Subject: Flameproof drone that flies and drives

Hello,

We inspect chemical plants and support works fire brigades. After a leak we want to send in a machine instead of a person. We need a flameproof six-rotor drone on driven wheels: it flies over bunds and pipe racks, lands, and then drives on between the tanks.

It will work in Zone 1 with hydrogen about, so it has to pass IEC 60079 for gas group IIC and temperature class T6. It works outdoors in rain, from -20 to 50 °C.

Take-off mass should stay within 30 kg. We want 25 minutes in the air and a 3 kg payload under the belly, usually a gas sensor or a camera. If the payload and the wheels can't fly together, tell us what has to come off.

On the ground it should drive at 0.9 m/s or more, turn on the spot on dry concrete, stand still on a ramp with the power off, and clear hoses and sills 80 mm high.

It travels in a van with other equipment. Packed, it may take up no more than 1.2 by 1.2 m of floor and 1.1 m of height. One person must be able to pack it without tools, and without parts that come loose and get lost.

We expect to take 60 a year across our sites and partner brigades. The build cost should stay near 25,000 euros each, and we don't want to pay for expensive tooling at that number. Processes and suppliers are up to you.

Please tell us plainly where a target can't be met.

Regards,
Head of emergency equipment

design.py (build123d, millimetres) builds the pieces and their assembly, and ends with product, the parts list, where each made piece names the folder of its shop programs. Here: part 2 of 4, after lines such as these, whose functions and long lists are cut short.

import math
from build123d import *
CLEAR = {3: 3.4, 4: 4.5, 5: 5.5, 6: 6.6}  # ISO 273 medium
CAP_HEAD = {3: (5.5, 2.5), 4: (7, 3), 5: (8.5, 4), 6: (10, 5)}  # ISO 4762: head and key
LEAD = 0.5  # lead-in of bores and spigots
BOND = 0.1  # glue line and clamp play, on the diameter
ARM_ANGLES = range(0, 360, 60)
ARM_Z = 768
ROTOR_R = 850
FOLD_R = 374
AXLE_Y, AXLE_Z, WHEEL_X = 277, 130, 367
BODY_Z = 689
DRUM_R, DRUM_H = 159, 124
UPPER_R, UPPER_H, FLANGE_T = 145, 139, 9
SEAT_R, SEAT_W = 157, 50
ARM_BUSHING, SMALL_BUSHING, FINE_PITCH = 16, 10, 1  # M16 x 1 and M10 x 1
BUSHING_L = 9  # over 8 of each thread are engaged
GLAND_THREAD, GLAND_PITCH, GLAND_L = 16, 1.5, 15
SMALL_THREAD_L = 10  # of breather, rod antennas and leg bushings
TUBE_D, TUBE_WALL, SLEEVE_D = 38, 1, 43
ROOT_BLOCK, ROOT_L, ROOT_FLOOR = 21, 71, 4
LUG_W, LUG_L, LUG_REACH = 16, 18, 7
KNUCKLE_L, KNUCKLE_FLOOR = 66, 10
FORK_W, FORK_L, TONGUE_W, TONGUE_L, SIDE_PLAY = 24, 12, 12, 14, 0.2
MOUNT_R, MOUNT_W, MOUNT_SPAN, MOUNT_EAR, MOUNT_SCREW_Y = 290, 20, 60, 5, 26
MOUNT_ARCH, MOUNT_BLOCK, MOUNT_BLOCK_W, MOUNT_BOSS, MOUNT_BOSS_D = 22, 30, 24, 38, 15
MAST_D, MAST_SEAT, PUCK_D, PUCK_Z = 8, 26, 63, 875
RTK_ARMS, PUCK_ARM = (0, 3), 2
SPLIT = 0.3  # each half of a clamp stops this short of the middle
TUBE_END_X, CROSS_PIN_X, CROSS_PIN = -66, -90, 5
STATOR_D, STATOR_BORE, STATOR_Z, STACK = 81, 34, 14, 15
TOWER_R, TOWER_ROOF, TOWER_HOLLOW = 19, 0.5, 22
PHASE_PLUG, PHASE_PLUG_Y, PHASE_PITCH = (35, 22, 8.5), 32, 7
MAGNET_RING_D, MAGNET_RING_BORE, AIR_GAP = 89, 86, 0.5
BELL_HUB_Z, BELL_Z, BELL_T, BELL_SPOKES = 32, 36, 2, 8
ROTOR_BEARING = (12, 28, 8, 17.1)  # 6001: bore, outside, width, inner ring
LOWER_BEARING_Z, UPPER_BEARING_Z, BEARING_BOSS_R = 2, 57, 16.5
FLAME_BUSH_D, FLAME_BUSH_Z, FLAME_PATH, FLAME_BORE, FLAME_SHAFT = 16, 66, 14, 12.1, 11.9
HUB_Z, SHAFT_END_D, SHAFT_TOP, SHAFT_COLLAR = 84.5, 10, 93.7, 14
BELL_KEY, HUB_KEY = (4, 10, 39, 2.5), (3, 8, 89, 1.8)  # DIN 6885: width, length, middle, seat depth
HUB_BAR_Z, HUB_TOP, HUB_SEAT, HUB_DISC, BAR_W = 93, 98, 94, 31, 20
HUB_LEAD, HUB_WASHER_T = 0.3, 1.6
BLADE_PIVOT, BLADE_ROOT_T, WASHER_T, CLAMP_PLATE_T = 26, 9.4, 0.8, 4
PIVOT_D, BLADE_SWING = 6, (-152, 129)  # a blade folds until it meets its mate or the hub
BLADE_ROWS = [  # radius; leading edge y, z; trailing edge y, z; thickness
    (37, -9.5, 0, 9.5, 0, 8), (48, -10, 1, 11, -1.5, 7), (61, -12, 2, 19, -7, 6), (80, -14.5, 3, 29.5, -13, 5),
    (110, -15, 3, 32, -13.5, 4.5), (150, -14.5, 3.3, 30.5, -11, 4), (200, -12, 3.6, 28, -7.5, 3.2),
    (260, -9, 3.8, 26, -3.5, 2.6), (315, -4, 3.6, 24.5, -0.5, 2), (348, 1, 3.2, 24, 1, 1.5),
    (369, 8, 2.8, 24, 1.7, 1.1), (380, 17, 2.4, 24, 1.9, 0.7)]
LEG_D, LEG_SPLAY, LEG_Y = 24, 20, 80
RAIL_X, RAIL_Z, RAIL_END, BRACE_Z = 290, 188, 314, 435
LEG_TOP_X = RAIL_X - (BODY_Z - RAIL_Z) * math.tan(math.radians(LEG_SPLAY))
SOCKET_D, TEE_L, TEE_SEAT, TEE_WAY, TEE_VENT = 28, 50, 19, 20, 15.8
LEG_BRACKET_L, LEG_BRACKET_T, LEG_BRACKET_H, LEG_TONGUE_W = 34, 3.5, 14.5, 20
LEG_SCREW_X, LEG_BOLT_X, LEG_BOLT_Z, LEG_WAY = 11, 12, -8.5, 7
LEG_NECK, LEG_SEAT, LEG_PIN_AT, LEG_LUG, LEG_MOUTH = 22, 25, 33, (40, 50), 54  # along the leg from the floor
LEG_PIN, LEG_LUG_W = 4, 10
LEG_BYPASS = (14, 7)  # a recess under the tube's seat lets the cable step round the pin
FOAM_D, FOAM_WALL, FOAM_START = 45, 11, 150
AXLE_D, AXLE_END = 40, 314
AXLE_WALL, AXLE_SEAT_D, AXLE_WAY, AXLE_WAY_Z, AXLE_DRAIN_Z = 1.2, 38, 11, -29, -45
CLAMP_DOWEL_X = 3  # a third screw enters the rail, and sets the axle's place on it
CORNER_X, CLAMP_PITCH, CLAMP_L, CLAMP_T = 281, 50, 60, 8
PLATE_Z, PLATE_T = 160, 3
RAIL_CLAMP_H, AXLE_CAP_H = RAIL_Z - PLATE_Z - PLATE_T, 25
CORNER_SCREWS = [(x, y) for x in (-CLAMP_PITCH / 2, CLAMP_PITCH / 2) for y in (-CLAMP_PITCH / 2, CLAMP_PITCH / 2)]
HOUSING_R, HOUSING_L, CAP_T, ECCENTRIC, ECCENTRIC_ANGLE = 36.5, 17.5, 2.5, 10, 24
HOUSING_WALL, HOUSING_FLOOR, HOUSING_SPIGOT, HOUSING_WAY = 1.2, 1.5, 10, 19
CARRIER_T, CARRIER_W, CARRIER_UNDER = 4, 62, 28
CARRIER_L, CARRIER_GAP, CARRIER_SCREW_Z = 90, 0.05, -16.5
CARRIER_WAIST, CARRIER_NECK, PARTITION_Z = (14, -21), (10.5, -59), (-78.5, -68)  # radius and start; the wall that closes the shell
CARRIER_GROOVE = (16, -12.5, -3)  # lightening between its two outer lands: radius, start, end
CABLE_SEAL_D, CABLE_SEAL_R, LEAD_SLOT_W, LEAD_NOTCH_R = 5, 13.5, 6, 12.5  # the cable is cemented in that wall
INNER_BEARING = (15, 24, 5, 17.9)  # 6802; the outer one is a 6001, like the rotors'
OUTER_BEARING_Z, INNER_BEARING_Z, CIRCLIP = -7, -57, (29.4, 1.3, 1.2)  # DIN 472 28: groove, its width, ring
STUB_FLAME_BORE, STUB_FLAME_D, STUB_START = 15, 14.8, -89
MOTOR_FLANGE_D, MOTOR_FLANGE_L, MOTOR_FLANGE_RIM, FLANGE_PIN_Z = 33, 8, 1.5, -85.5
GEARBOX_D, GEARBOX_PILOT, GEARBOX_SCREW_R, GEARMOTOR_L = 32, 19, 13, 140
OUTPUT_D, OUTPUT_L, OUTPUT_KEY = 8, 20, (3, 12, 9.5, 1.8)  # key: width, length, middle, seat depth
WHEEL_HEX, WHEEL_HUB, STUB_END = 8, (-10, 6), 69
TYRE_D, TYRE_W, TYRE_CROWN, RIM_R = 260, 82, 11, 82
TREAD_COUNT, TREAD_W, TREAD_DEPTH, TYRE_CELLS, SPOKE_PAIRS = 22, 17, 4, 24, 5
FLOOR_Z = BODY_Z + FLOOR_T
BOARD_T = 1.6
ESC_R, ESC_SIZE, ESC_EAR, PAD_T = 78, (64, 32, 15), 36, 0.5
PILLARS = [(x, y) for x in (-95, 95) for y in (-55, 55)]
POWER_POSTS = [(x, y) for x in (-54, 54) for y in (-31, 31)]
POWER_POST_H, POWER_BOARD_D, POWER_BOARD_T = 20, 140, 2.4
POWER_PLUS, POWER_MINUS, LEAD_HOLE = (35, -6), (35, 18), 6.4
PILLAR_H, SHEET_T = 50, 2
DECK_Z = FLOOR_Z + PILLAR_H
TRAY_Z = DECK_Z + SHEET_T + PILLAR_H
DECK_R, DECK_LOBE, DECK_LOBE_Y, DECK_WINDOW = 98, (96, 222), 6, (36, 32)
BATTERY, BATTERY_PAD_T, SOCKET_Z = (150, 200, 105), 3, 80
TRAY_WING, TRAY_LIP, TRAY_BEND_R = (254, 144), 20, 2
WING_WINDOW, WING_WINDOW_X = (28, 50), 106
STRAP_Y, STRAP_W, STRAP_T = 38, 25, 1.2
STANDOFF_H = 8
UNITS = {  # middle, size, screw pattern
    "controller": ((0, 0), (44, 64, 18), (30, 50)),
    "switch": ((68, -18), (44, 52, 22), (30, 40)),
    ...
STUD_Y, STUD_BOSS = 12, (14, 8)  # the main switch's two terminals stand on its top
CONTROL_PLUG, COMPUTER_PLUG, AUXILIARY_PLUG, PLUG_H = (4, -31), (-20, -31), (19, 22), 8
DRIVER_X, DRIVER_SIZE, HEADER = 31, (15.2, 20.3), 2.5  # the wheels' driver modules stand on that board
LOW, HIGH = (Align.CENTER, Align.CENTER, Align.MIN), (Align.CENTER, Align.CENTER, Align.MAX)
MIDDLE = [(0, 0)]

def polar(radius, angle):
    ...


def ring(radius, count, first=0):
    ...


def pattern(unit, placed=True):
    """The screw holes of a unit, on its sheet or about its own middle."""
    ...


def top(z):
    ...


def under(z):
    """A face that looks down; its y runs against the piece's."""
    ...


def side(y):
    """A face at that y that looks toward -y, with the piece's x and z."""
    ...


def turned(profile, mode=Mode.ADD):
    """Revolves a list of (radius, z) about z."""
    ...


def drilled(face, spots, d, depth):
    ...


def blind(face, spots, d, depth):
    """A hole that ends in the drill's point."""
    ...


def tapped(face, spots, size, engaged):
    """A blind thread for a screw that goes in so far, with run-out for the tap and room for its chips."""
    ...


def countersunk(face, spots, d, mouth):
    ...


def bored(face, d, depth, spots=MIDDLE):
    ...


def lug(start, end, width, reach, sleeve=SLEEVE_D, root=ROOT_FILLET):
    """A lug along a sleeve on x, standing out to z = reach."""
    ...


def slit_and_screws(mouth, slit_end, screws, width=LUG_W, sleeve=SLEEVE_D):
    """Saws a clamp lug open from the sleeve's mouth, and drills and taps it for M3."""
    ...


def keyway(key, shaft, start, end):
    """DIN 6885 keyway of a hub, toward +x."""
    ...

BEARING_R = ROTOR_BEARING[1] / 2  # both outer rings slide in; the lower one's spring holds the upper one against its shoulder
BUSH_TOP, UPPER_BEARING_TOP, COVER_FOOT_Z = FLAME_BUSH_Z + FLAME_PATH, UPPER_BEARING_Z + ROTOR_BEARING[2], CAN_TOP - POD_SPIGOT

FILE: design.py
JOURNAL_R, SHAFT_END_R, COLLAR_Z = ROTOR_BEARING[0] / 2, SHAFT_END_D / 2 - 0.01, LOWER_BEARING_Z + ROTOR_BEARING[2]
SHAFT_UPPER = [(SHAFT_END_R - LEAD, SHAFT_TOP), (SHAFT_END_R, SHAFT_TOP - LEAD), (SHAFT_END_R, HUB_Z), (FLAME_SHAFT / 2 - 0.1, HUB_Z), (FLAME_SHAFT / 2, HUB_Z - 0.3),
               (FLAME_SHAFT / 2, UPPER_BEARING_TOP + 0.5), (JOURNAL_R, UPPER_BEARING_TOP), (JOURNAL_R, BELL_HUB_Z), (SHAFT_COLLAR / 2, BELL_HUB_Z), (SHAFT_COLLAR / 2, COLLAR_Z)]
SHAFT_LOWER = [(JOURNAL_R - LEAD, LOWER_BEARING_Z), (JOURNAL_R, LOWER_BEARING_Z + LEAD), (JOURNAL_R, COLLAR_Z)]
SHAFT_KEYS = [(BELL_KEY, ROTOR_BEARING[0]), (HUB_KEY, SHAFT_END_D)]
SHAFT_HOLLOW = (8.5, 26)


def make_rotor_shaft():
    with BuildPart() as shaft:
        turned([(0, SHAFT_TOP), *SHAFT_UPPER, *SHAFT_LOWER[::-1], (0, LOWER_BEARING_Z)])
        for (width, length, middle, depth), d in SHAFT_KEYS:
            with BuildSketch(Plane.YZ.offset(d / 2 - depth)), Locations((0, middle)):
                SlotOverall(length, width, rotation=90)
            extrude(amount=width, mode=Mode.SUBTRACT)
        tapped(top(SHAFT_TOP), MIDDLE, 4, 8.7)
        blind(under(LOWER_BEARING_Z), MIDDLE, *SHAFT_HOLLOW)
    return shaft.part


BELL_RIM_R, BELL_RIM_Z, BELL_HUB_R = (MAGNET_RING_BORE - BOND) / 2, BELL_Z - 3, 9.5
BELL_UPPER = [(8.3, UPPER_BEARING_Z), (8.3, UPPER_BEARING_Z - 1), (BELL_HUB_R, UPPER_BEARING_Z - 2.5), (BELL_HUB_R, BELL_Z + BELL_T), (MAGNET_RING_D / 2, BELL_Z + BELL_T)]
BELL_LOWER = [(BELL_HUB_R, BELL_HUB_Z), (BELL_HUB_R, BELL_RIM_Z), (BELL_RIM_R - 0.3, BELL_RIM_Z), (BELL_RIM_R, BELL_RIM_Z + 0.3), (BELL_RIM_R, BELL_Z), (MAGNET_RING_D / 2, BELL_Z), (MAGNET_RING_D / 2, BELL_Z + BELL_T)]
BELL_BORE = ROTOR_BEARING[0] + 0.02


def make_rotor_bell():
    with BuildPart() as bell:
        turned([(0, UPPER_BEARING_Z), *BELL_UPPER[:-1], *BELL_LOWER[::-1], (0, BELL_HUB_Z)])
        with BuildSketch(mode=Mode.PRIVATE) as windows:
            Circle(BELL_RIM_R - 2.5)
            Circle(BELL_HUB_R + 5, mode=Mode.SUBTRACT)
            for k in range(BELL_SPOKES // 2):
                Rectangle(MAGNET_RING_D, 3, rotation=360 * k / BELL_SPOKES, mode=Mode.SUBTRACT)
            fillet(windows.vertices(), 3.2)
        extrude(windows.sketch.moved(Pos(0, 0, BELL_HUB_Z)), 10, dir=(0, 0, 1), mode=Mode.SUBTRACT)
        bored(under(BELL_HUB_Z), BELL_BORE, UPPER_BEARING_Z - BELL_HUB_Z)
        keyway(BELL_KEY, ROTOR_BEARING[0], BELL_HUB_Z, UPPER_BEARING_Z)
    return bell.part


BLADE_PIVOTS = [(-BLADE_PIVOT, 0), (BLADE_PIVOT, 0)]


def bar_outline():
    with BuildSketch() as outline:
        SlotCenterToCenter(2 * BLADE_PIVOT, BAR_W)
        Circle(HUB_DISC / 2)
        fillet([v for v in outline.vertices() if abs(abs(v.Y) - BAR_W / 2) < 1e-3 and abs(v.X) < HUB_DISC / 2], 5.5)
    return outline.sketch


def make_propeller_hub():
    with BuildPart() as hub:
        with BuildSketch(top(HUB_BAR_Z)):
            add(bar_outline())
        extrude(amount=HUB_TOP - HUB_BAR_Z)
        with Locations(top(HUB_BAR_Z)):
            Cylinder(HUB_DISC / 2 - LEAD, 3, align=HIGH)  # flings water off the seal's recess
            Cylinder(9, HUB_BAR_Z - HUB_Z, align=HIGH)
        drilled(top(HUB_TOP), MIDDLE, 14, HUB_TOP - HUB_SEAT)
        drilled(under(HUB_Z), MIDDLE, SHAFT_END_D, HUB_SEAT - HUB_Z)
        countersunk(under(HUB_Z), MIDDLE, SHAFT_END_D, SHAFT_END_D + 2 * HUB_LEAD)
        keyway(HUB_KEY, SHAFT_END_D, HUB_Z, HUB_SEAT)
        drilled(top(HUB_TOP), BLADE_PIVOTS, 4, HUB_TOP - HUB_BAR_Z)
    return hub.part


def make_blade_clamp():
    with BuildPart() as plate:
        extrude(bar_outline(), CLAMP_PLATE_T)
        drilled(top(CLAMP_PLATE_T), BLADE_PIVOTS, 4.2, CLAMP_PLATE_T)
    return plate.part


# ---- Undercarriage
LEG_BOLTS = [(-LEG_BOLT_X, LEG_BOLT_Z), (LEG_BOLT_X, LEG_BOLT_Z)]
DOWN_LEG = Plane((0, 0, 0), x_dir=(polar(1, LEG_SPLAY)[1], 0, -polar(1, LEG_SPLAY)[0]), z_dir=(-polar(1, LEG_SPLAY)[0], 0, -polar(1, LEG_SPLAY)[1]))


def make_leg_bracket():
    spots = [(-LEG_SCREW_X, 0), (LEG_SCREW_X, 0)]
    with BuildPart() as bracket:
        with BuildSketch(Plane.XZ) as cheek:
            Rectangle(LEG_BRACKET_L, LEG_BRACKET_H, align=(Align.CENTER, Align.MAX))
            fillet(cheek.vertices().group_by(Axis.Y)[0], 5)
        extrude(amount=SOCKET_D / 2, both=True)
        with Locations(top(-LEG_BRACKET_T)):
            Box(LEG_BRACKET_L, LEG_TONGUE_W + SIDE_PLAY, LEG_BRACKET_H, align=HIGH, mode=Mode.SUBTRACT)
        drilled(top(0), MIDDLE, LEG_WAY, LEG_BRACKET_T)
        drilled(top(0), spots, CLEAR[4], LEG_BRACKET_T)
        countersunk(under(-LEG_BRACKET_T), spots, CLEAR[4], 9.2)
        drilled(side(-SOCKET_D / 2), LEG_BOLTS, 4.3, SOCKET_D / 2)
        drilled(side(0), LEG_BOLTS, 4, SOCKET_D / 2)
    return bracket.part


def along_leg(x, z):
    """A point under the floor, in the leg socket's x and z."""
    point = DOWN_LEG.to_local_coords(Vector(x, 0, z))
    return point.X, point.Z


def make_leg_socket():
    """x runs down the leg from the floor; the clamp lug, at -z, looks outward."""
    half, roof = LEG_BRACKET_L / 2, -LEG_BRACKET_T - SIDE_PLAY
    with BuildPart() as socket:
        with BuildSketch(Plane.XZ):
            Polygon(along_leg(-half, roof), along_leg(half, roof), (LEG_NECK, -SOCKET_D / 2), (LEG_NECK, SOCKET_D / 2), along_leg(-half, 2 - LEG_BRACKET_H), align=None)
        extrude(amount=LEG_TONGUE_W / 2, both=True)
        with BuildSketch(Plane.YZ.offset(LEG_NECK)):
            Circle(SOCKET_D / 2)
        extrude(amount=LEG_MOUTH - LEG_NECK)
        lug(*LEG_LUG, LEG_LUG_W, -SOCKET_D / 2 - LUG_REACH, SOCKET_D)
        bored(Plane.YZ.offset(LEG_MOUTH), LEG_D + BOND, LEG_MOUTH - LEG_SEAT)
        drilled(Plane.YZ.offset(LEG_SEAT), MIDDLE, *LEG_BYPASS)
        drilled(Plane.YZ.offset(LEG_MOUTH), MIDDLE, LEG_WAY, LEG_MOUTH + 5)
        slit_and_screws(LEG_MOUTH, LEG_LUG[0], [sum(LEG_LUG) / 2], LEG_LUG_W, SOCKET_D)
        drilled(side(-SOCKET_D / 2), [(LEG_PIN_AT, 0)], LEG_PIN, SOCKET_D)
        drilled(side(-SOCKET_D / 2), [along_leg(*bolt) for bolt in LEG_BOLTS], 4.2, SOCKET_D)
    return socket.part


TEE_OUTSIDE = [(SOCKET_D / 2 - LEAD, TEE_L), (SOCKET_D / 2, TEE_L - LEAD), (SOCKET_D / 2, -SOCKET_D / 2)]
TEE_INSIDE = [((LEG_D + BOND) / 2 + LEAD, TEE_L), ((LEG_D + BOND) / 2, TEE_L - LEAD), ((LEG_D + BOND) / 2, TEE_SEAT), (TEE_WAY / 2, TEE_SEAT)]


def make_tee():
    """An eye along y on one tube, and a socket along z for the next."""
    with BuildPart() as tee:
        turned([(0, 0), (TEE_WAY / 2, 0), *TEE_INSIDE[::-1], *TEE_OUTSIDE, (0, -SOCKET_D / 2)])
        with BuildSketch(Plane.XZ):
            Rectangle(SOCKET_D + 2, SOCKET_D, align=(Align.CENTER, Align.MAX))
            Circle(SOCKET_D / 2 + 0.01, mode=Mode.SUBTRACT)
        extrude(amount=SOCKET_D, both=True, mode=Mode.SUBTRACT)
        for way in (-1, 1):
            bored(Plane((0, way * SOCKET_D / 2, 0), z_dir=(0, way, 0)), LEG_D + BOND, SOCKET_D)
        drilled(side(-SOCKET_D / 2), [(0, TEE_VENT)], 4, SOCKET_D)  # vents and drains the tubes
    return tee.part


def half_clamp(bore, offset, height, screw_hole, windows, taps=()):
    """Half a tube clamp: its bore lies along y at x = offset, its back at z = height."""
    with BuildPart() as half:
        with BuildSketch(Plane.XZ):
            with Locations((0, SPLIT)):
                Rectangle(CLAMP_L, height - SPLIT, align=(Align.CENTER, Align.MIN))
            with Locations((offset, 0)):
                Circle(bore / 2, mode=Mode.SUBTRACT)
            for x, z, d in windows:
                with Locations((x, z)):
                    Circle(d / 2, mode=Mode.SUBTRACT)
        extrude(amount=CLAMP_T / 2, both=True)
        drilled(top(height), [(-CLAMP_PITCH / 2, 0), (CLAMP_PITCH / 2, 0)], screw_hole, height)
        for x in taps:
            drilled(top(height), [(x, 0)], 3, height)
    return half.part


def make_rail_clamp():
    return half_clamp(LEG_D, RAIL_X - CORNER_X, RAIL_CLAMP_H, CLEAR[4], [(-12, 13.5, 16), (15, 18.5, 8)], [CLAMP_DOWEL_X])


def make_axle_saddle():
    return half_clamp(AXLE_D, 0, PLATE_Z - AXLE_Z, 4, [(-16, 23, 8), (16, 23, 8)], [0])


def make_axle_cap():
    return half_clamp(AXLE_D, 0, AXLE_CAP_H, CLEAR[4], [])


SADDLE_SCREWS = [(x, 0) for x in (-CLAMP_PITCH / 2, CLAMP_PITCH / 2)]  # these hold the saddles on the plate
CLAMP_DOWELS = [(CLAMP_DOWEL_X, y) for y in (-CLAMP_PITCH / 2, CLAMP_PITCH / 2)]


def make_corner_plate():
    """It ties the rail's clamps to the axle's, and its outer edge keeps the bearing carrier from turning."""
    with BuildPart() as plate:
        with BuildSketch() as plan:
            with Locations((-CLAMP_L / 2, 0)):
                Rectangle(CLAMP_L / 2 + AXLE_END + CARRIER_T - CORNER_X, CLAMP_L + 2, align=(Align.MIN, Align.CENTER))
            fillet(plan.vertices(), 2)
            RectangleRounded(36, 36, 6, mode=Mode.SUBTRACT)
        extrude(amount=PLATE_T)
        drilled(top(PLATE_T), CORNER_SCREWS, CLEAR[4], PLATE_T)
        drilled(top(PLATE_T), SADDLE_SCREWS + CLAMP_DOWELS, CLEAR[3], PLATE_T)
    return plate.part


LONG_FOAM = AXLE_Y - (CLAMP_PITCH + CLAMP_T) / 2 - FOAM_START - LEAD
SHORT_FOAM = CLAMP_PITCH - CLAMP_T - 2 * LEAD
FOAM_WAY = 8


def make_long_sleeve():
    return make_tube(FOAM_D, LONG_FOAM, FOAM_WALL)


def make_short_sleeve():
    with BuildPart() as sleeve:
        add(make_tube(FOAM_D, SHORT_FOAM, FOAM_WALL))
        drilled(side(-FOAM_D / 2), [(0, SHORT_FOAM / 2)], FOAM_WAY, FOAM_D / 2)  # for the motor's cable
    return sleeve.part


HOUSING_ROOM_R, RAIL_BORE = HOUSING_R - HOUSING_WALL, LEG_D - 2 * TUBE_WALL
HOUSING_OUTSIDE = [(HOUSING_R, HOUSING_L), (HOUSING_R, LEAD), (HOUSING_R - LEAD, 0)]
HOUSING_INSIDE = [(HOUSING_ROOM_R + 0.3, HOUSING_L), (HOUSING_ROOM_R, HOUSING_L - 0.3), (HOUSING_ROOM_R, HOUSING_FLOOR)]


def make_corner_housing():
    """A hollow guard for the rail's end; its off-centre spigot is bonded into the rail."""
    with BuildPart() as housing:
        turned([(0, HOUSING_FLOOR), *HOUSING_INSIDE[::-1], *HOUSING_OUTSIDE, (0, 0)])
        with Locations((ECCENTRIC, 0)):
            Cylinder((RAIL_BORE - BOND) / 2, HOUSING_SPIGOT, align=HIGH)
        drilled(top(HOUSING_FLOOR), [(ECCENTRIC, 0)], HOUSING_WAY, HOUSING_FLOOR + HOUSING_SPIGOT)
    return housing.part


CAP_SPIGOT, CAP_DISH, CAP_SPIGOT_R = 3, (27.5, 0.4), HOUSING_ROOM_R - BOND / 2
CAP_FOOT = [(CAP_SPIGOT_R - 0.3, -CAP_SPIGOT), (CAP_SPIGOT_R, 0.3 - CAP_SPIGOT), (CAP_SPIGOT_R, 0), (HOUSING_R, 0)]
CAP_RIM = [(HOUSING_R - LEAD, CAP_T), (HOUSING_R, CAP_T - LEAD), (HOUSING_R, 0)]
CAP_INSIDE = [(HOUSING_ROOM_R - HOUSING_WALL, z) for z in (-CAP_SPIGOT, CAP_T - CAP_DISH[1] - HOUSING_WALL)]


def make_housing_cap():
    with BuildPart() as cap:
        turned([(0, CAP_INSIDE[-1][1]), *CAP_INSIDE[::-1], *CAP_FOOT, *CAP_RIM[1::-1], (0, CAP_T)])
        drilled(top(CAP_T), MIDDLE, 2 * CAP_DISH[0], CAP_DISH[1])
    return cap.part


GEARBOX_Z = -CARRIER_L - MOTOR_FLANGE_RIM
AXLE_BORE = AXLE_D - 2 * AXLE_WALL
AXLE_SEAT = [(AXLE_SEAT_D / 2 + 0.3, AXLE_END), (AXLE_SEAT_D / 2, AXLE_END - 0.3), (AXLE_SEAT_D / 2, AXLE_END + GEARBOX_Z), (AXLE_BORE / 2, AXLE_END + GEARBOX_Z - 1)]


def make_axle_tube():
    """y is up. The cable's hole, the screws and the drain all lie outside the flame paths."""
    with BuildPart() as tube:
        half = [(AXLE_D / 2, AXLE_END), *AXLE_SEAT]
        turned([*half, *[(radius, -z) for radius, z in half[::-1]]])
        for way, z, d in ((1, AXLE_WAY_Z, AXLE_WAY), (1, CARRIER_SCREW_Z, CLEAR[4]), (-1, CARRIER_SCREW_Z, CLEAR[4]), (-1, AXLE_DRAIN_Z, 3)):
            drilled(Plane((0, way * AXLE_D / 2, 0), x_dir=(0, 0, 1), z_dir=(0, way, 0)), [(-AXLE_END - z, 0), (AXLE_END + z, 0)], d, AXLE_D / 4)
    return tube.part


CARRIER_R, INNER_SEAT_R, OUTER_BEARING_TOP = (AXLE_SEAT_D - CARRIER_GAP) / 2, INNER_BEARING[1] / 2, OUTER_BEARING_Z + ROTOR_BEARING[2]
INNER_BEARING_TOP, INNER_SEAT_Z = INNER_BEARING_Z + INNER_BEARING[2], INNER_BEARING_Z - 0.3  # the inner bearing floats
CARRIER_OUTSIDE = [(CARRIER_R - LEAD, -CARRIER_L), (CARRIER_R, LEAD - CARRIER_L), (CARRIER_R, 0)]
CARRIER_SKIRT = [(MOTOR_FLANGE_D / 2 + LEAD, -CARRIER_L), (MOTOR_FLANGE_D / 2, LEAD - CARRIER_L), (MOTOR_FLANGE_D / 2, PARTITION_Z[0])]
CARRIER_SEATS = [(BEARING_R + LEAD, CARRIER_T), (BEARING_R, CARRIER_T - LEAD), (BEARING_R, OUTER_BEARING_Z), (INNER_SEAT_R + LEAD, OUTER_BEARING_Z), (INNER_SEAT_R + LEAD, INNER_BEARING_TOP + 2),
                 (INNER_SEAT_R, INNER_BEARING_TOP + 0.5), (INNER_SEAT_R, INNER_SEAT_Z), (INNER_SEAT_R - 1.5, INNER_SEAT_Z)]
CARRIER_RELIEF = (2 * CARRIER_SEATS[-1][0], 0.5)
CIRCLIP_GROOVE = (OUTER_BEARING_TOP, OUTER_BEARING_TOP + CIRCLIP[1])
LEAD_SLOT_Z, FLANGE_PIN_SINK = MOTOR_FLANGE_L - CARRIER_L, 7.6
GEARBOX_SCREWS = ring(GEARBOX_SCREW_R, 4, 45)


def make_bearing_carrier():
    """z runs outward from the axle tube's end, y is up. Its inner land and the stub's bore are flame paths, each 13 long at least."""
    with BuildPart() as carrier:
        with BuildSketch() as plate:
            with Locations((0, -CARRIER_UNDER)):
                Rectangle(CARRIER_W, CARRIER_UNDER + PLATE_Z - AXLE_Z - 0.1, align=(Align.CENTER, Align.MIN))
            fillet(plate.vertices().group_by(Axis.Y)[0], 24)
            fillet(plate.vertices().group_by(Axis.Y)[-1], 3)
        extrude(amount=CARRIER_T)
        turned([(0, PARTITION_Z[0]), *CARRIER_SKIRT[::-1], *CARRIER_OUTSIDE, (0, 0)])
        for radius, start, end in (CARRIER_GROOVE, (*CARRIER_WAIST, PARTITION_Z[1]), (*CARRIER_NECK, PARTITION_Z[1])):  # the cable runs round waist and neck
            turned([(radius, start), (CARRIER_R + 1, start), (CARRIER_R + 1, end), (radius, end)], Mode.SUBTRACT)
        turned([(0, CARRIER_T), *CARRIER_SEATS, (0, INNER_SEAT_Z)], Mode.SUBTRACT)
        drilled(top(INNER_SEAT_Z), MIDDLE, *CARRIER_RELIEF)
        drilled(top(CIRCLIP_GROOVE[1]), MIDDLE, *CIRCLIP[:2])
        drilled(top(0), MIDDLE, STUB_FLAME_BORE, CARRIER_L)
        drilled(top(PARTITION_Z[1]), [(0, CABLE_SEAL_R)], CABLE_SEAL_D, PARTITION_Z[1] - PARTITION_Z[0])
        with Locations((0, 0, LEAD_SLOT_Z)):
            Box(LEAD_SLOT_W, AXLE_D, MOTOR_FLANGE_L, align=(Align.CENTER, Align.MIN, Align.MAX), mode=Mode.SUBTRACT)
        for way in (-1, 1):
            drilled(Plane((0, way * CARRIER_R, CARRIER_SCREW_Z), z_dir=(0, way, 0)), MIDDLE, 4, CARRIER_R / 2)
            flank = Plane((way * CARRIER_R, 0, FLANGE_PIN_Z), z_dir=(way, 0, 0))
            drilled(flank, MIDDLE, CLEAR[3], CARRIER_R / 2)
            countersunk(flank, MIDDLE, CLEAR[3], FLANGE_PIN_SINK)
    return carrier.part


MOTOR_FLANGE_R = (MOTOR_FLANGE_D - CARRIER_GAP) / 2
MOTOR_FLANGE_OUTSIDE = [(MOTOR_FLANGE_R - LEAD, LEAD_SLOT_Z), (MOTOR_FLANGE_R, LEAD_SLOT_Z - LEAD), (MOTOR_FLANGE_R, -CARRIER_L), (CARRIER_R - LEAD, -CARRIER_L), (CARRIER_R - LEAD, GEARBOX_Z)]


def make_motor_flange():
    """It takes the gearmotor's face screws, so that none passes through the shell's wall."""
    with BuildPart() as flange:
        turned([(0, LEAD_SLOT_Z), *MOTOR_FLANGE_OUTSIDE, (0, GEARBOX_Z)])
        bored(under(GEARBOX_Z), GEARBOX_PILOT, LEAD_SLOT_Z - GEARBOX_Z)
        drilled(top(LEAD_SLOT_Z), GEARBOX_SCREWS, CLEAR[3], LEAD_SLOT_Z - GEARBOX_Z)
        with Locations((0, LEAD_NOTCH_R, GEARBOX_Z)):
            Box(LEAD_SLOT_W, AXLE_D, LEAD_SLOT_Z - GEARBOX_Z, align=(Align.CENTER, Align.MIN, Align.MIN), mode=Mode.SUBTRACT)
        drilled(Plane((MOTOR_FLANGE_R, 0, FLANGE_PIN_Z), z_dir=(1, 0, 0)), MIDDLE, 3, MOTOR_FLANGE_D)
    return flange.part


WHEEL_Z = WHEEL_X - AXLE_END
HEX_Z = (WHEEL_Z + WHEEL_HUB[0], WHEEL_Z + WHEEL_HUB[1] - LEAD)
STUB_R, STUB_SHOULDER_R, STUB_COLLAR_R, INNER_JOURNAL_R, STUB_STEP_Z = 5, 7, 8.6, INNER_BEARING[0] / 2, OUTER_BEARING_TOP + 1
STUB_OUTER = [(2.3, STUB_END), (3, STUB_END - 0.7), (3, HEX_Z[1]), (STUB_R - LEAD, HEX_Z[1]), (STUB_R, HEX_Z[1] - 1.5), (STUB_R, STUB_STEP_Z + 4), (JOURNAL_R, STUB_STEP_Z), (JOURNAL_R, OUTER_BEARING_Z),
              (STUB_SHOULDER_R, OUTER_BEARING_Z), (STUB_SHOULDER_R, INNER_BEARING_TOP + 4), (STUB_COLLAR_R, INNER_BEARING_TOP + 2)]
STUB_INNER = [(STUB_FLAME_D / 2 - LEAD, STUB_START), (STUB_FLAME_D / 2, STUB_START + LEAD), (STUB_FLAME_D / 2, INNER_BEARING_Z - LEAD), (INNER_JOURNAL_R, INNER_BEARING_Z), (INNER_JOURNAL_R, INNER_BEARING_TOP),
              (STUB_COLLAR_R, INNER_BEARING_TOP)]
STUB_GROOVE = [(2.3, HEX_Z[1]), (4, HEX_Z[1]), (4, HEX_Z[1] + 2), (2.3, HEX_Z[1] + 2)]
STUB_SOCKET, STUB_BORE, STUB_HOLLOW = OUTPUT_L, OUTPUT_D + 0.03, (OUTPUT_D - 0.2, 72)
STUB_SLOT_END = GEARBOX_Z + OUTPUT_KEY[2] + OUTPUT_KEY[1] / 2 + LEAD


def make_stub_axle():
    with BuildPart() as axle:
        turned([(0, STUB_END), *STUB_OUTER, *STUB_INNER[::-1], (0, STUB_START)])
        turned(STUB_GROOVE, Mode.SUBTRACT)
        with BuildSketch(top(HEX_Z[0])):  # drives the wheel
            Circle(STUB_R + 1)
            RegularPolygon((WHEEL_HEX - 0.05) / 2, 6, major_radius=False, mode=Mode.SUBTRACT)
        extrude(amount=HEX_Z[1] - HEX_Z[0], mode=Mode.SUBTRACT)
        blind(under(STUB_START), MIDDLE, *STUB_HOLLOW)
        drilled(under(STUB_START), MIDDLE, STUB_BORE, STUB_SOCKET)
        with BuildSketch(Plane.XZ), Locations((0, STUB_START)):  # slot for the gearmotor's key, inside the flame path
            SlotOverall(2 * (STUB_SLOT_END - STUB_START), OUTPUT_KEY[0], rotation=90)
        extrude(amount=-STUB_COLLAR_R, mode=Mode.SUBTRACT)
    return axle.part


# ---- Equipment
SCREWED_UNITS = ("switch", "radio", "computer", "receiver")
STANDOFF_D = 4.2
DECK_WAYS, GROMMET_D = [POWER_PLUS, POWER_MINUS, (0, 38)], 13


def make_deck():
    with BuildPart() as deck:
        with BuildSketch() as plan:
            Circle(DECK_R)
            with Locations((0, DECK_LOBE_Y)):
                RectangleRounded(*DECK_LOBE, 6)
            for x, y in PILLARS[:2]:
                SlotCenterToCenter(2 * math.hypot(x, y), 22, rotation=math.degrees(math.atan2(y, x)))
            for unit in ("radio", "computer", "converter"):  # air reaches the units' undersides
                middle, _, (along, across) = UNITS[unit]
                with Locations(middle):
                    RectangleRounded(along - 10, across - 12, 6, mode=Mode.SUBTRACT)
            RectangleRounded(*DECK_WINDOW, 6, mode=Mode.SUBTRACT)
            with Locations(*DECK_WAYS):
                Circle(GROMMET_D / 2, mode=Mode.SUBTRACT)
        extrude(amount=SHEET_T)
        drilled(top(SHEET_T), PILLARS, CLEAR[5], SHEET_T)
        drilled(top(SHEET_T), [spot for unit in SCREWED_UNITS for spot in pattern(unit)], CLEAR[3], SHEET_T)
        drilled(top(SHEET_T), pattern("converter"), STANDOFF_D, SHEET_T)
    return deck.part


TRAY_W, TRAY_HALF = BATTERY[0] - 10, BATTERY[1] / 2 + 1
STRAP_X = BATTERY[0] / 2 + STRAP_T / 2


def tray_plan(length):
    """The tray's floor, running so far along y."""
    with BuildSketch() as plan:
        RectangleRounded(*TRAY_WING, 24)
        Rectangle(TRAY_W, length)
        with Locations(*[(x, y) for x in (-STRAP_X, STRAP_X) for y in (-STRAP_Y, STRAP_Y)]):
            SlotOverall(STRAP_W + 5, 4, rotation=90, mode=Mode.SUBTRACT)
        with GridLocations(66, 62, 2, 3):
            RectangleRounded(50, 46, 8, mode=Mode.SUBTRACT)
        with GridLocations(2 * WING_WINDOW_X, 0, 2, 1):
            RectangleRounded(*WING_WINDOW, 8, mode=Mode.SUBTRACT)
        for spots, d in ((PILLARS, CLEAR[5]), (pattern("fuse"), CLEAR[3]), (pattern("barrier"), STANDOFF_D)):
            with Locations(*spots):
                Circle(d / 2, mode=Mode.SUBTRACT)
    return plan.sketch


def make_battery_tray():
    with BuildPart() as tray:
        extrude(tray_plan(2 * (TRAY_HALF - TRAY_BEND_R)), SHEET_T)
        with BuildSketch(Plane.YZ):
            for grown, mode in ((SHEET_T, Mode.ADD), (0, Mode.SUBTRACT)):
                with Locations((0, SHEET_T - grown)):
                    RectangleRounded(2 * (TRAY_HALF + grown), 3 * TRAY_LIP, TRAY_BEND_R + grown, align=(Align.CENTER, Align.MIN), mode=mode)
            with Locations((0, TRAY_LIP)):
                Rectangle(3 * TRAY_HALF, 3 * TRAY_LIP, align=(Align.CENTER, Align.MIN), mode=Mode.SUBTRACT)
            Rectangle(2 * (TRAY_HALF - TRAY_BEND_R), TRAY_LIP, mode=Mode.SUBTRACT)
        extrude(amount=TRAY_W / 2, both=True)
    return tray.part


def make_battery_pad():
    with BuildPart() as pad:
        with BuildSketch():
            RectangleRounded(TRAY_W - 2, BATTERY[1] - 4, 6)
            with GridLocations(66, 62, 2, 3):
                RectangleRounded(50, 46, 8, mode=Mode.SUBTRACT)
        extrude(amount=BATTERY_PAD_T)
    return pad.part


def make_power_board():
    with BuildPart() as board:
        Cylinder(POWER_BOARD_D / 2, POWER_BOARD_T, align=LOW)
        drilled(top(POWER_BOARD_T), POWER_POSTS, 3.2, POWER_BOARD_T)
        drilled(top(POWER_BOARD_T), [POWER_PLUS, POWER_MINUS], LEAD_HOLE, POWER_BOARD_T)
    return board.part


def plain_board(unit):
    with BuildPart() as board:
        with BuildSketch():
            RectangleRounded(*UNITS[unit][1][:2], 2)
        extrude(amount=BOARD_T)
        drilled(top(BOARD_T), pattern(unit, placed=False), 3.2, BOARD_T)
    return board.part


def make_converter_board():
    return plain_board("converter")


def make_barrier_board():
    return plain_board("barrier")

# ---- Bought parts
def hexagon(across, start, end, mode=Mode.ADD):
    with BuildSketch(top(start)) as section:
        RegularPolygon(across / 2, 6, major_radius=False)
    extrude(section.sketch, end - start, mode=mode)


def make_tube(d, length, wall=TUBE_WALL):
    with BuildPart() as tube:
        with BuildSketch():
            Circle(d / 2)
            Circle(d / 2 - wall, mode=Mode.SUBTRACT)
        extrude(amount=length)
    return tube.part


def make_drilled_tube(d, length, holes):
    """A carbon tube along z; each hole is (z, angle about z, diameter, distance off the axis), through one wall."""
    with BuildPart() as tube:
        add(make_tube(d, length))
        for z, angle, size, aside in holes:
            drilled(Plane((*polar(d / 2, angle), z), x_dir=(*polar(1, angle + 90), 0), z_dir=(*polar(1, angle), 0)), [(aside, 0)], size, d / 2)
    return tube.part


def pin_holes(z, d):
    return [(z, angle, d, 0) for angle in (0, 180)]


def make_cap_screw(size, length):
    head, key = CAP_HEAD[size]
    with BuildPart() as screw:
        turned([(0, -length), (0.38 * size, -length), (size / 2, 0.12 * size - length), (size / 2, 0), (head / 2, 0), (head / 2, 0.9 * size), (0.45 * head, size), (0, size)])
        hexagon(key, 0.45 * size, size, Mode.SUBTRACT)
    return screw.part


def make_countersunk_screw(size, length):  # ISO 10642
    with BuildPart() as screw:
        turned([(0, -length), (0.4 * size, -length), (size / 2, 0.1 * size - length), (size / 2, -0.62 * size), (1.12 * size, 0), (0, 0)])
        hexagon(size / 2 + 0.5, -0.44 * size, 0, Mode.SUBTRACT)
    return screw.part


def make_button_screw(length):  # ISO 7380 M4
    with BuildPart() as screw:
        turned([(0, -length), (1.55, -length), (2, 0.5 - length), (2, 0), (3.8, 0), (3.8, 0.35), (3.1, 1.3), (1.6, 2.2), (0, 2.2)])
        hexagon(2.5, 0.9, 2.2, Mode.SUBTRACT)
    return screw.part


def make_lock_nut():  # ISO 7040 M6
    with BuildPart() as nut:
        hexagon(10, 0, 5.2)
        turned([(0, 5.2), (4.7, 5.2), (4, 7), (0, 7)])
        drilled(top(7), MIDDLE, 6, 7)
    return nut.part


def make_dowel(d, length):
    with BuildPart() as pin:
        turned([(0, 0), (0.4 * d, 0), (d / 2, 0.1 * d), (d / 2, length - 0.1 * d), (0.4 * d, length), (0, length)])
    return pin.part


def make_key(key):
    with BuildPart() as part:
        with BuildSketch(Plane.YZ):
            SlotOverall(key[1], key[0], rotation=90)
        extrude(amount=key[0])
    return part.part


def make_o_ring(bore, cord):
    with BuildPart() as seal:
        Torus((bore + cord) / 2, cord / 2)
    return seal.part


def raceway(bearing, play):
    """The track in which the balls hold a bearing's two rings together."""
    radius, middle = bearing[3] / 2 + play, bearing[2] / 2
    return [(radius, 1.4 * middle - play), (radius - 0.6, 1.2 * middle - play), (radius - 0.6, 0.8 * middle + play), (radius, 0.6 * middle + play)]


def make_inner_ring(bearing):
    bore, outer, width = bearing[0] / 2, bearing[3] / 2, bearing[2]
    with BuildPart() as part:
        turned([(bore, 0), (bore, width), (outer, width), *raceway(bearing, 0), (outer, 0)])
    return part.part


def make_outer_ring(bearing):
    """With balls and seals, which lie a little below its faces."""
    outer, inner, width = bearing[1] / 2, bearing[3] / 2 + 0.02, bearing[2]
    race = outer - (bearing[3] - bearing[0]) / 2
    with BuildPart() as part:
        turned([(outer, 0), (outer, width), (race, width), (race, width - 0.3), (inner, width - 0.3), *raceway(bearing, 0.02), (inner, 0.3), (race, 0.3), (race, 0)])
    return part.part


def make_wave_spring():
    """Three waves of 0.3 strip, pressed to the room under the lower bearing."""
    rise = (LOWER_BEARING_Z - TOWER_ROOF - 0.3 + 0.04) / 2
    rims = [Edge.make_spline([(*polar(radius, angle), rise * (1 + math.cos(math.radians(3 * angle)))) for angle in range(0, 360, 15)], periodic=True) for radius in (11.5, 13.75)]
    with BuildPart() as spring:
        extrude(Face.make_surface_from_curves(*rims), 0.3, dir=(0, 0, 1))
    return spring.part


def make_v_ring():
    with BuildPart() as seal:
        turned([(5.7, 4.4), (8.5, 4.4), (8.5, 2.2), (7.2, 2.2), (9.8, 0.1), (9.5, -0.5), (8.7, -0.5), (5.7, 1.8)])  # stretched on the shaft, its lip pressed on the cover
    return seal.part


def make_circlip():
    groove, _, thick = CIRCLIP
    with BuildPart() as clip:
        with BuildSketch():
            Circle(groove / 2)
            with Locations((0, 0.5)):
                Circle(groove / 2 - 2.4, mode=Mode.SUBTRACT)
            Rectangle(7, groove, align=(Align.CENTER, Align.MIN), mode=Mode.SUBTRACT)
        extrude(amount=thick)
    return clip.part


def make_bushing():
    """A flameproof line bushing, potted on its cable by its maker."""
    with BuildPart() as bushing:  # resin fills the bore round the cable
        hexagon(19, 0, 6)
        Cylinder(ARM_BUSHING / 2, BUSHING_L, align=HIGH)
        drilled(top(6), MIDDLE, 12.4, BUSHING_L + 6)
    return bushing.part


def make_cable_gland(thread, length, d, bore):
    """A flameproof compression gland: body and nut are round, with spanner flats."""
    with BuildPart() as gland:
        turned([(bore / 2, -length), (thread / 2, -length), (thread / 2, 0), (d / 2, 0), (d / 2, 0.25 * d), (thread / 2, 0.25 * d), (thread / 2, 0.35 * d), (d / 2, 0.35 * d),
                (d / 2, 0.8 * d), (0.4 * d, 0.9 * d), (bore / 2, 0.9 * d)])
        with BuildSketch():
            Rectangle(2 * d, 2 * d)
            Rectangle(2 * d, d - 2, mode=Mode.SUBTRACT)
        extrude(amount=d, mode=Mode.SUBTRACT)
    return gland.part


def make_phase_plug():
    """Plug and socket, mated."""
    length, width, height = PHASE_PLUG
    with BuildPart() as plug:
        with BuildSketch(Plane.YZ), Locations((0, height / 2)):
            RectangleRounded(width, height, 2)
        extrude(amount=length / 2, both=True)
    return plug.part


def make_grommet():
    seat, lip = GROMMET_D / 2, GROMMET_D / 2 + 1.5
    with BuildPart() as grommet:
        turned([(5, -1.5), (lip, -1.5), (lip, 0), (seat, 0), (seat, SHEET_T), (lip, SHEET_T), (lip, SHEET_T + 1.5), (5, SHEET_T + 1.5)])
    return grommet.part


def make_breather():
    with BuildPart() as breather:
        hexagon(13, 0, 5)
        Cylinder(5, 8, align=LOW)
        Cylinder(SMALL_BUSHING / 2, SMALL_THREAD_L, align=HIGH)
    return breather.part


def make_gland():
    """z points away from the floor. A stopping plug fills it until a payload is wired."""
    with BuildPart() as gland:
        turned([(0, -GLAND_L), (GLAND_THREAD / 2, -GLAND_L), (GLAND_THREAD / 2, 0), (9.5, 0), (9.5, 19), (11.5, 21), (11.5, 32), (9.5, 35), (9.5, 43), (11.5, 45),
                (11.5, 51), (9, 53), (9, 57), (5, 57), (5, 55), (0, 55)])
        for start, end in ((0, 7), (22, 31), (45.5, 50.5)):
            hexagon(23.2, start, end)
    return gland.part


def make_button():
    with BuildPart() as button:
        turned([(0, -GLAND_L), (GLAND_THREAD / 2, -GLAND_L), (GLAND_THREAD / 2, 0), (10, 0), (10, 1.5), (0, 1.5)])
        with BuildSketch():  # spanner flats
            Rectangle(22, 22)
            Rectangle(22, 18, mode=Mode.SUBTRACT)
        extrude(amount=2, mode=Mode.SUBTRACT)
    return button.part


def make_rod_antenna():
    with BuildPart() as antenna:
        turned([(0, -SMALL_THREAD_L), (SMALL_BUSHING / 2, -SMALL_THREAD_L), (SMALL_BUSHING / 2, 0), (6, 0), (6, 18), (7.3, 21), (7.3, 44), (6.5, 45), (6.8, 48), (6, 85), (5, 146), (4, 149.5), (2, 151), (0, 151)])
        hexagon(13, 0, 5)
    return antenna.part


def make_rtk_antenna():
    with BuildPart() as antenna:  # its skirt covers the clamp
        turned([(0, MAST_SEAT), (MAST_D / 2, MAST_SEAT), (MAST_D / 2, MOUNT_BOSS + 0.5), (13, MOUNT_BOSS + 0.5), (16, MOUNT_BLOCK + 2), (16, MOUNT_ARCH + 0.5), (18, MOUNT_ARCH + 0.5),
                (18, 38), (15, 42), (16, 44), (16, 50), (12, 54), (12, 103), (10, 106), (0, 106)])
    return antenna.part


def make_puck():
    with BuildPart() as puck:
        with BuildSketch(Plane.XZ):
            with BuildLine():
                Polyline((0, 18), (0, 4), (MAST_D / 2 + 0.05, 4), (MAST_D / 2 + 0.05, -6), (6, -6), (7, 0), (PUCK_D / 2 - 6, 1), (PUCK_D / 2, 6), (PUCK_D / 2, 9))
                Spline((PUCK_D / 2, 9), (20, 15.8), (0, 18), tangents=((-0.5, 1), (-1, 0)))
            make_face()
        revolve(axis=Axis.Z)
        with BuildSketch(top(4)), Locations((0, PUCK_D / 2)):  # points forward
            SlotOverall(30, 7, rotation=90)
        extrude(amount=5)
    return puck.part


def make_stator():
    """24 wound teeth on a laminated core."""
    with BuildPart() as stator:
        with BuildSketch():
            Circle(STATOR_D / 2)
            Circle(STATOR_BORE / 2, mode=Mode.SUBTRACT)
            with PolarLocations(STATOR_D / 2, 24, 7.5):
                Rectangle(4, 2, mode=Mode.SUBTRACT)
            with PolarLocations(22, 6):
                Circle(3, mode=Mode.SUBTRACT)
        extrude(amount=STACK)
        with Locations(top(STACK / 2)), PolarLocations(33, 24):
            Box(10, 6.6, STACK + 6)
    return stator.part


def make_magnet_ring():
    with BuildPart() as rotor:
        add(make_tube(MAGNET_RING_D, BELL_Z - STATOR_Z + 1, (MAGNET_RING_D - MAGNET_RING_BORE) / 2))
        with BuildSketch(top(1)):
            Circle(MAGNET_RING_BORE / 2 + 0.5)
            Circle(STATOR_D / 2 + AIR_GAP, mode=Mode.SUBTRACT)
            with PolarLocations(STATOR_D / 2, 28):
                Rectangle(5, 1.6, mode=Mode.SUBTRACT)
        extrude(amount=STACK)
    return rotor.part


def aerofoil(radius, lead_y, lead_z, trail_y, trail_z, thick, hand):
    lead, trail = Vector(radius - BLADE_PIVOT, hand * lead_y, lead_z), Vector(radius - BLADE_PIVOT, hand * trail_y, trail_z)
    camber = 0.05 * max((trail - lead).length - 19, 0)
    skins = []
    for way in (1, -1):
        rows = ((0, 0), (0.04, 0.25), (0.15, 0.44), (0.35, 0.5), (0.6, 0.41), (0.85, 0.2), (1, 0))
        skins.append(Edge.make_spline([lead + (trail - lead) * t + Vector(0, 0, way * half * thick + 4 * camber * t * (1 - t)) for t, half in rows], parameters=[t ** 0.7 for t, _ in rows]))
    return Wire(skins)


def make_blade(hand):
    """hand 1 turns clockwise, seen from above. Its origin is the pivot."""
    with BuildPart() as blade:
        with BuildSketch(), Locations((5, 0)):
            SlotCenterToCenter(10, BAR_W)
        extrude(amount=BLADE_ROOT_T / 2, both=True)
        add(Solid.make_loft([aerofoil(*row, hand) for row in BLADE_ROWS]))
        drilled(top(BLADE_ROOT_T / 2), MIDDLE, PIVOT_D + 0.05, BLADE_ROOT_T)
    return blade.part


def tyre_section(sunk):
    half, radius = TYRE_W / 2, TYRE_D / 2 - sunk
    with BuildSketch(Plane.XZ) as section:
        with BuildLine():
            Polyline((radius - TYRE_CROWN, half), (RIM_R + 5, half), (RIM_R + 5, half - 6), (RIM_R, half - 6), (RIM_R, 6 - half), (RIM_R + 5, 6 - half), (RIM_R + 5, -half), (radius - TYRE_CROWN, -half))
            ThreePointArc((radius - TYRE_CROWN, -half), (radius, 0), (radius - TYRE_CROWN, half))
        make_face()
    return section.sketch


def make_tyre():
    with BuildPart() as tyre:
        revolve(tyre_section(0), Axis.Z)
        with BuildPart(mode=Mode.PRIVATE) as grooves:
            for k in range(2 * TREAD_COUNT):
                out = (*polar(1, 180 * (k + 0.5) / TREAD_COUNT), 0)
                with BuildSketch(Plane(Vector(out) * (TYRE_D / 2 - 20), x_dir=(0, 0, (-1) ** k), z_dir=out)), Locations((TYRE_W / 2 - 6, 0)):
                    Ellipse(TYRE_W / 2 - 8, TREAD_W / 2 + 1)
                extrude(amount=25)
        add(grooves.part, mode=Mode.SUBTRACT)
        revolve(tyre_section(TREAD_DEPTH), Axis.Z)
        drilled(top(TYRE_W / 2), ring(101, TYRE_CELLS), 15, TYRE_W)
    return tyre.part


def make_wheel():
    edge, (inner, outer) = TYRE_W / 2 - 6, WHEEL_HUB
    with BuildPart() as wheel:
        turned([(10, inner + 4), (RIM_R - 1, edge - 8), (RIM_R - 1, edge), (14, outer + 10), (10, outer + 10)])
        with BuildSketch(top(inner)):
            Circle(20)
            for k in range(SPOKE_PAIRS):
                for way in (-1, 1):
                    with Locations(Rot(0, 0, 360 * k / SPOKE_PAIRS) * Pos(12, 3 * way) * Rot(0, 0, 16 * way)):
                        Rectangle(RIM_R, 6, align=(Align.MIN, Align.CENTER))
        extrude(amount=TYRE_W, mode=Mode.INTERSECT)
        turned([(RIM_R - 2, -edge - 2), (RIM_R + 4.5, -edge - 2), (RIM_R + 4.5, -edge), (RIM_R, -edge), (RIM_R, edge), (RIM_R + 4.5, edge), (RIM_R + 4.5, edge + 2), (RIM_R - 2, edge + 2)])
        with Locations(top(inner)):
            Cylinder(11, outer - inner, align=LOW)
        hexagon(WHEEL_HEX, inner, outer, Mode.SUBTRACT)
    return wheel.part


LEAD_R, GEARMOTOR_PLUG_Z = 17.3, 12 - GEARMOTOR_L  # the leads run between gearbox and tube


def make_gearmotor():
    """z = 0 is its mounting face; behind it lie gearbox, motor, brake and encoder."""
    with BuildPart() as case:
        turned([(OUTPUT_D / 2 + 0.05, -12), (OUTPUT_D / 2 + 0.05, 1), (8, 1), (8, 2), (GEARBOX_PILOT / 2 - 0.02, 2), (GEARBOX_PILOT / 2 - 0.02, 0), (GEARBOX_D / 2, 0), (GEARBOX_D / 2, -45),
                (15, -45), (15, -112), (13, -112), (13, -GEARMOTOR_L), (0, -GEARMOTOR_L), (0, -12)])
        with Locations((0, 12, GEARMOTOR_PLUG_Z)):
            Box(8, 6.1, 10, align=(Align.CENTER, Align.MIN, Align.MAX))
        drilled(top(0), GEARBOX_SCREWS, 3, 8)
    return case.part


def make_gearmotor_shaft():
    """With the key that it is sold with."""
    width, length, middle, depth = OUTPUT_KEY
    with BuildPart() as shaft:
        with Locations(top(-11.9)):
            Cylinder(OUTPUT_D / 2 - 0.01, OUTPUT_L + 11.9, align=LOW)
        with BuildSketch(side(OUTPUT_D / 2 - depth)), Locations((0, middle)):
            SlotOverall(length, width - 0.02, rotation=90)
        extrude(amount=-width)
    return shaft.part


def make_pillar(size, length, across, stud):
    with BuildPart() as pillar:
        hexagon(across, 0, length)
        Cylinder(size / 2, stud, align=HIGH)
        drilled(top(length), MIDDLE, size, 2 * size + 1)
    return pillar.part


def make_block(length, width, height):
    with BuildPart() as block:
        with BuildSketch():
            RectangleRounded(length, width, 3)
        extrude(amount=height)
    return block.part


def make_speed_controller():
    with BuildPart() as unit:
        with Locations(top(PAD_T)):
            add(make_block(*ESC_SIZE))
        with Locations(*[(way * (ESC_EAR - 0.5), 0) for way in (-1, 1)]):
            Box(8, 10, 2, align=LOW)
        with Locations((-14, 0, PAD_T + ESC_SIZE[2])), GridLocations(0, 5, 1, 6):
            Box(30, 2.5, 4, mode=Mode.SUBTRACT)
        drilled(top(2), [(-ESC_EAR, 0), (ESC_EAR, 0)], CLEAR[3], 2)
    return unit.part


def make_wheel_driver():
    width, length = DRIVER_SIZE
    with BuildPart() as module:
        with GridLocations(width - HEADER, 0, 2, 1):
            Box(HEADER, length, HEADER, align=LOW)
        with Locations(top(HEADER)):
            Box(width, length, BOARD_T, align=LOW)
            Box(6.1, 14, BOARD_T + 1.2, align=LOW)
    return module.part


def make_unit(unit, fins=0):
    """A cased unit, tapped M3 from below."""
    length, width, height = UNITS[unit][1]
    with BuildPart() as case:
        add(make_block(length, width, height))
        if fins:
            with Locations(top(height)), GridLocations(6, 0, fins, 1):
                Box(3, width - 12, 6, mode=Mode.SUBTRACT)
        drilled(under(0), pattern(unit, placed=False), 3, 8)
    return case.part


def make_main_switch():
    height = UNITS["switch"][1][2]
    with BuildPart() as switch:
        add(make_unit("switch"))
        with Locations(*[(0, y, height) for y in (-STUD_Y, STUD_Y)]):
            Cylinder(STUD_BOSS[0] / 2, STUD_BOSS[1], align=LOW)
        with BuildSketch(top(height + STUD_BOSS[1])), Locations((0, -STUD_Y), (0, STUD_Y)):  # lugs and nuts
            RegularPolygon(5, 6, major_radius=False)
        extrude(amount=6)
    return switch.part


def make_flight_controller():
    length, width, height = UNITS["controller"][1]
    with BuildPart() as case:
        add(make_block(length, width, height - 6))
        add(make_block(26, 26, height))
    return case.part


BATTERY_SOCKETS = (70, POWER_MINUS[1])


def make_battery():
    with BuildPart() as pack:
        add(make_block(*BATTERY))
        with BuildSketch(Plane.YZ.offset(BATTERY[0] / 2)), Locations(*[(y, SOCKET_Z) for y in BATTERY_SOCKETS]):
            Circle(6.5)
        extrude(amount=8)
    return pack.part


def make_strap():
    height = SHEET_T + BATTERY_PAD_T + BATTERY[2]
    with BuildPart() as strap:
        with BuildSketch(Plane.XZ), Locations((0, height / 2)):
            RectangleRounded(BATTERY[0] + 2 * STRAP_T, height + 2 * STRAP_T, STRAP_T)
            Rectangle(BATTERY[0], height, mode=Mode.SUBTRACT)
        extrude(amount=STRAP_W / 2, both=True)
    return strap.part


# ---- Places
OUTWARD = Plane.YZ.location  # lays a piece's z along x, with its y up
FLIP, ACROSS = Rot(180, 0, 0), Rot(90, 0, 0)  # z down; z toward -y
UPPER_Z = BODY_Z + DRUM_H
LID_Z = UPPER_Z + UPPER_H
ARMS = [Rot(0, 0, angle) * Pos(0, 0, ARM_Z) for angle in ARM_ANGLES]
ROOTS, FOLDS, PODS = ([arm * Pos(radius, 0, 0) for arm in ARMS] for radius in (SEAT_R, FOLD_R, ROTOR_R))
PROPS = [pod * Rot(0, 0, 90) for pod in PODS]
MOUNT_ARMS = sorted((*RTK_ARMS, PUCK_ARM))
PLAIN_ARMS = [k for k in range(len(ARMS)) if k not in MOUNT_ARMS]
MOUNTS = {k: ARMS[k] * Pos(MOUNT_R, 0, 0) for k in MOUNT_ARMS}
SIDES = [Rot(0, 0, 0), Rot(0, 0, 180)]
LEGS = [turn * Pos(LEG_TOP_X, y, BODY_Z) for turn in SIDES for y in (-LEG_Y, LEG_Y)]
LEG_AXES = [leg * DOWN_LEG.location for leg in LEGS]
CORNERS = [turn * Pos(0, y, AXLE_Z) for turn in SIDES for y in (-AXLE_Y, AXLE_Y)]
HUBS = [corner * Pos(AXLE_END, 0, 0) * OUTWARD for corner in CORNERS]
TO_RAIL = Vector(polar(1, ECCENTRIC_ANGLE)[0], 0, -polar(1, ECCENTRIC_ANGLE)[1])
HOUSINGS = [turn * Plane(Vector(RAIL_X, way * RAIL_END, RAIL_Z) - TO_RAIL * ECCENTRIC, x_dir=TO_RAIL, z_dir=(0, way, 0)).location for turn in SIDES for way in (-1, 1)]
ESCS = [Rot(0, 0, angle) * Pos(ESC_R, 0, FLOOR_Z) for angle in ARM_ANGLES]
DECK_TOP, TRAY_TOP, POWER_BOARD_Z = DECK_Z + SHEET_T, TRAY_Z + SHEET_T, FLOOR_Z + POWER_POST_H
PLUG_TOP = DECK_Z + STANDOFF_H + BOARD_T + PLUG_H
INNER_TUBE_L = FOLD_R - KNUCKLE_FLOOR - SEAT_R - ROOT_FLOOR
OUTER_TUBE_L = ROTOR_R + TUBE_END_X - FOLD_R - KNUCKLE_FLOOR
MAST_L = PUCK_Z + 4 - ARM_Z - MAST_SEAT


def point(place, x=0, y=0, z=0):
    return [round(v, 3) for v in (place * Pos(x, y, z)).position]


def heading(place, x=0, y=0, z=0):
    return [round(v, 6) for v in ((place * Pos(x, y, z)).position - place.position).normalized()]


def of(piece, k=0, count=1):
    """The names of the copies of a piece that belong to the k-th arm, leg or corner."""
    return [f"{piece}-{k * count + i + 1}" for i in range(count)]


def one(piece, k=0):
    return of(piece, k)[0]


def inner_tube(k):
    return one("Antenna arm tube", MOUNT_ARMS.index(k)) if k in MOUNT_ARMS else one("Inner arm tube", PLAIN_ARMS.index(k))


def put(copies, way, travel, place=Pos()):
    return {"put": [copies] if isinstance(copies, str) else copies, "from": heading(place, *way), "travel": travel}


def group(name, first, *steps):
    return {"group": name, "steps": [{"put": [first] if isinstance(first, str) else first}, *steps]}


def cable(d, corners, radius, place=Pos(), finish="black rubber", body=lambda spot: "frame"):
    """A cable through straight runs, with a bend of that radius at each corner."""
    spots = [Vector(*corner) for corner in corners]
    way = [(spots[0], spots[1] - spots[0])]
    for before, corner, after in zip(spots, spots[1:], spots[2:]):
        come, go = (corner - before).normalized(), (after - corner).normalized()
        half = math.radians(come.get_angle(go)) / 2
        reach = radius * math.tan(half)
        way += [(corner - come * reach, come), (corner + (go - come).normalized() * radius * (1 / math.cos(half) - 1), come + go), (corner + go * reach, go)]
    way.append((spots[-1], spots[-1] - spots[-2]))
    way = [stop for stop, last in zip(way, [None, *way]) if last is None or (stop[0] - last[0]).length > 0.3]
    return {"d": d, "finish": finish, "through": [[body(spot), point(place, *spot), heading(place, *along)] for spot, along in way]}


UP, DOWN, OUT, IN, LEFT, RIGHT = (0, 0, 1), (0, 0, -1), (1, 0, 0), (-1, 0, 0), (0, 1, 0), (0, -1, 0)


def arm_steps(k):
    """The root socket is screwed to the drum; the arm's inner and outer halves are built aside and joined on in turn; its motor follows."""
    arm, n, pins = ARMS[k], k + 1, of("Arm pin", k, 3)
    rotor = group(f"rotor {n}", one("Rotor shaft", k),
                  put([one("Lower bearing inner", k), one("Lower bearing outer", k)], DOWN, 20),
                  put(one("Bell key", k), LEFT, 10, arm),
                  group(f"bell {n}", one("Rotor bell", k), put(one("Motor rotor", k), DOWN, 20)), put(f"@bell {n}", UP, 90),
                  put([one("Upper bearing inner", k), one("Upper bearing outer", k)], UP, 60))
    cover = group(f"cover {n}", one("Motor cover", k), put(one("Flame bush", k), DOWN, 50), {"put": of("Pod O-ring", k, 2)[1:], "in_place": "opened"})
    pod = group(f"pod {n}", one("Motor base", k), {"put": of("Pod O-ring", k, 2)[:1], "in_place": "opened"},
                put(one("Wave spring", k), UP, 40), put(one("Phase plug", k), UP, 45), put(one("Motor stator", k), UP, 30), rotor, put(f"@rotor {n}", UP, 40),
                put(one("Motor can", k), UP, 130), put(one("Pod bushing", k), IN, 15, arm), cover, put(f"@cover {n}", UP, 60),
                put(of("Cover screw, thread lock", k, 4), UP, 20), put(one("V-ring", k), UP, 20), put(one("Hub key", k), LEFT, 4, arm),
                put(one("Propeller hub", k), UP, 20), put(one("Hub washer", k), UP, 10), put(one("Hub screw, thread lock", k), UP, 15))
    outer = group(f"outer arm {n}", one("Outer knuckle", k), put(one("Hinge bush", k), RIGHT, 25, arm), put(one("Outer arm tube", k), OUT, 90, arm), {"put": of("Blade strap", k), "in_place": "tied"},
                  put(pins[2], RIGHT, 50, arm), put(of("Knuckle screw", k, 2), RIGHT, 30, arm), put(one("Motor bracket", k), OUT, 60, arm), put(one("Bracket pin", k), RIGHT, 50, arm),
                  put(of("Bracket screw", k, 2), RIGHT, 30, arm))
    mount = [put(copy, way, 30) for piece in ("Antenna clamp", "Antenna screw") for copy, way in zip(of(piece, MOUNT_ARMS.index(k), 2), (UP, DOWN))] if k in MOUNT_ARMS else []
    inner = group(f"inner arm {n}", one("Inner knuckle", k), put(one("Catch pin", k), RIGHT, 25, arm), put(inner_tube(k), IN, 70, arm),
                  put(pins[1], RIGHT, 50, arm), put(of("Inner clamp screw", k, 4)[2:], RIGHT, 30, arm), *mount)
    return [put(one("Arm bushing", k), OUT, 20, arm), put(one("Root socket", k), OUT, 20, arm), put(of("Root screw, thread lock", k, 4), OUT, 70, arm),
            inner, put(f"@inner arm {n}", OUT, 80, arm), put(pins[0], RIGHT, 50, arm), put(of("Inner clamp screw", k, 4)[:2], RIGHT, 30, arm),
            outer, put(f"@outer arm {n}", OUT, 20, arm), put(one("Hinge pin", k), RIGHT, 30, arm),
            put(one("Latch spring", k), UP, 20), put(one("Latch lever", k), UP, 25), put(one("Lever pin", k), RIGHT, 25, arm),
            pod, put(f"@pod {n}", OUT, 130, arm), put(of("Base screw, thread lock", k, 4), DOWN, 25)]


def propeller_steps(k):
    washers = of("Blade washer", k, 4)
    return [put(of("Blade sleeve", k, 2), UP, 10), put(washers[:2], UP, 15), put(blades(k), UP, 20), put(washers[2:], UP, 10), put(one("Blade clamp", k), UP, 10), put(of("Blade screw, thread lock", k, 2), UP, 25)]


def blades(k):
    return of("Propeller blade CCW" if k % 2 else "Propeller blade CW", k // 2, 2)
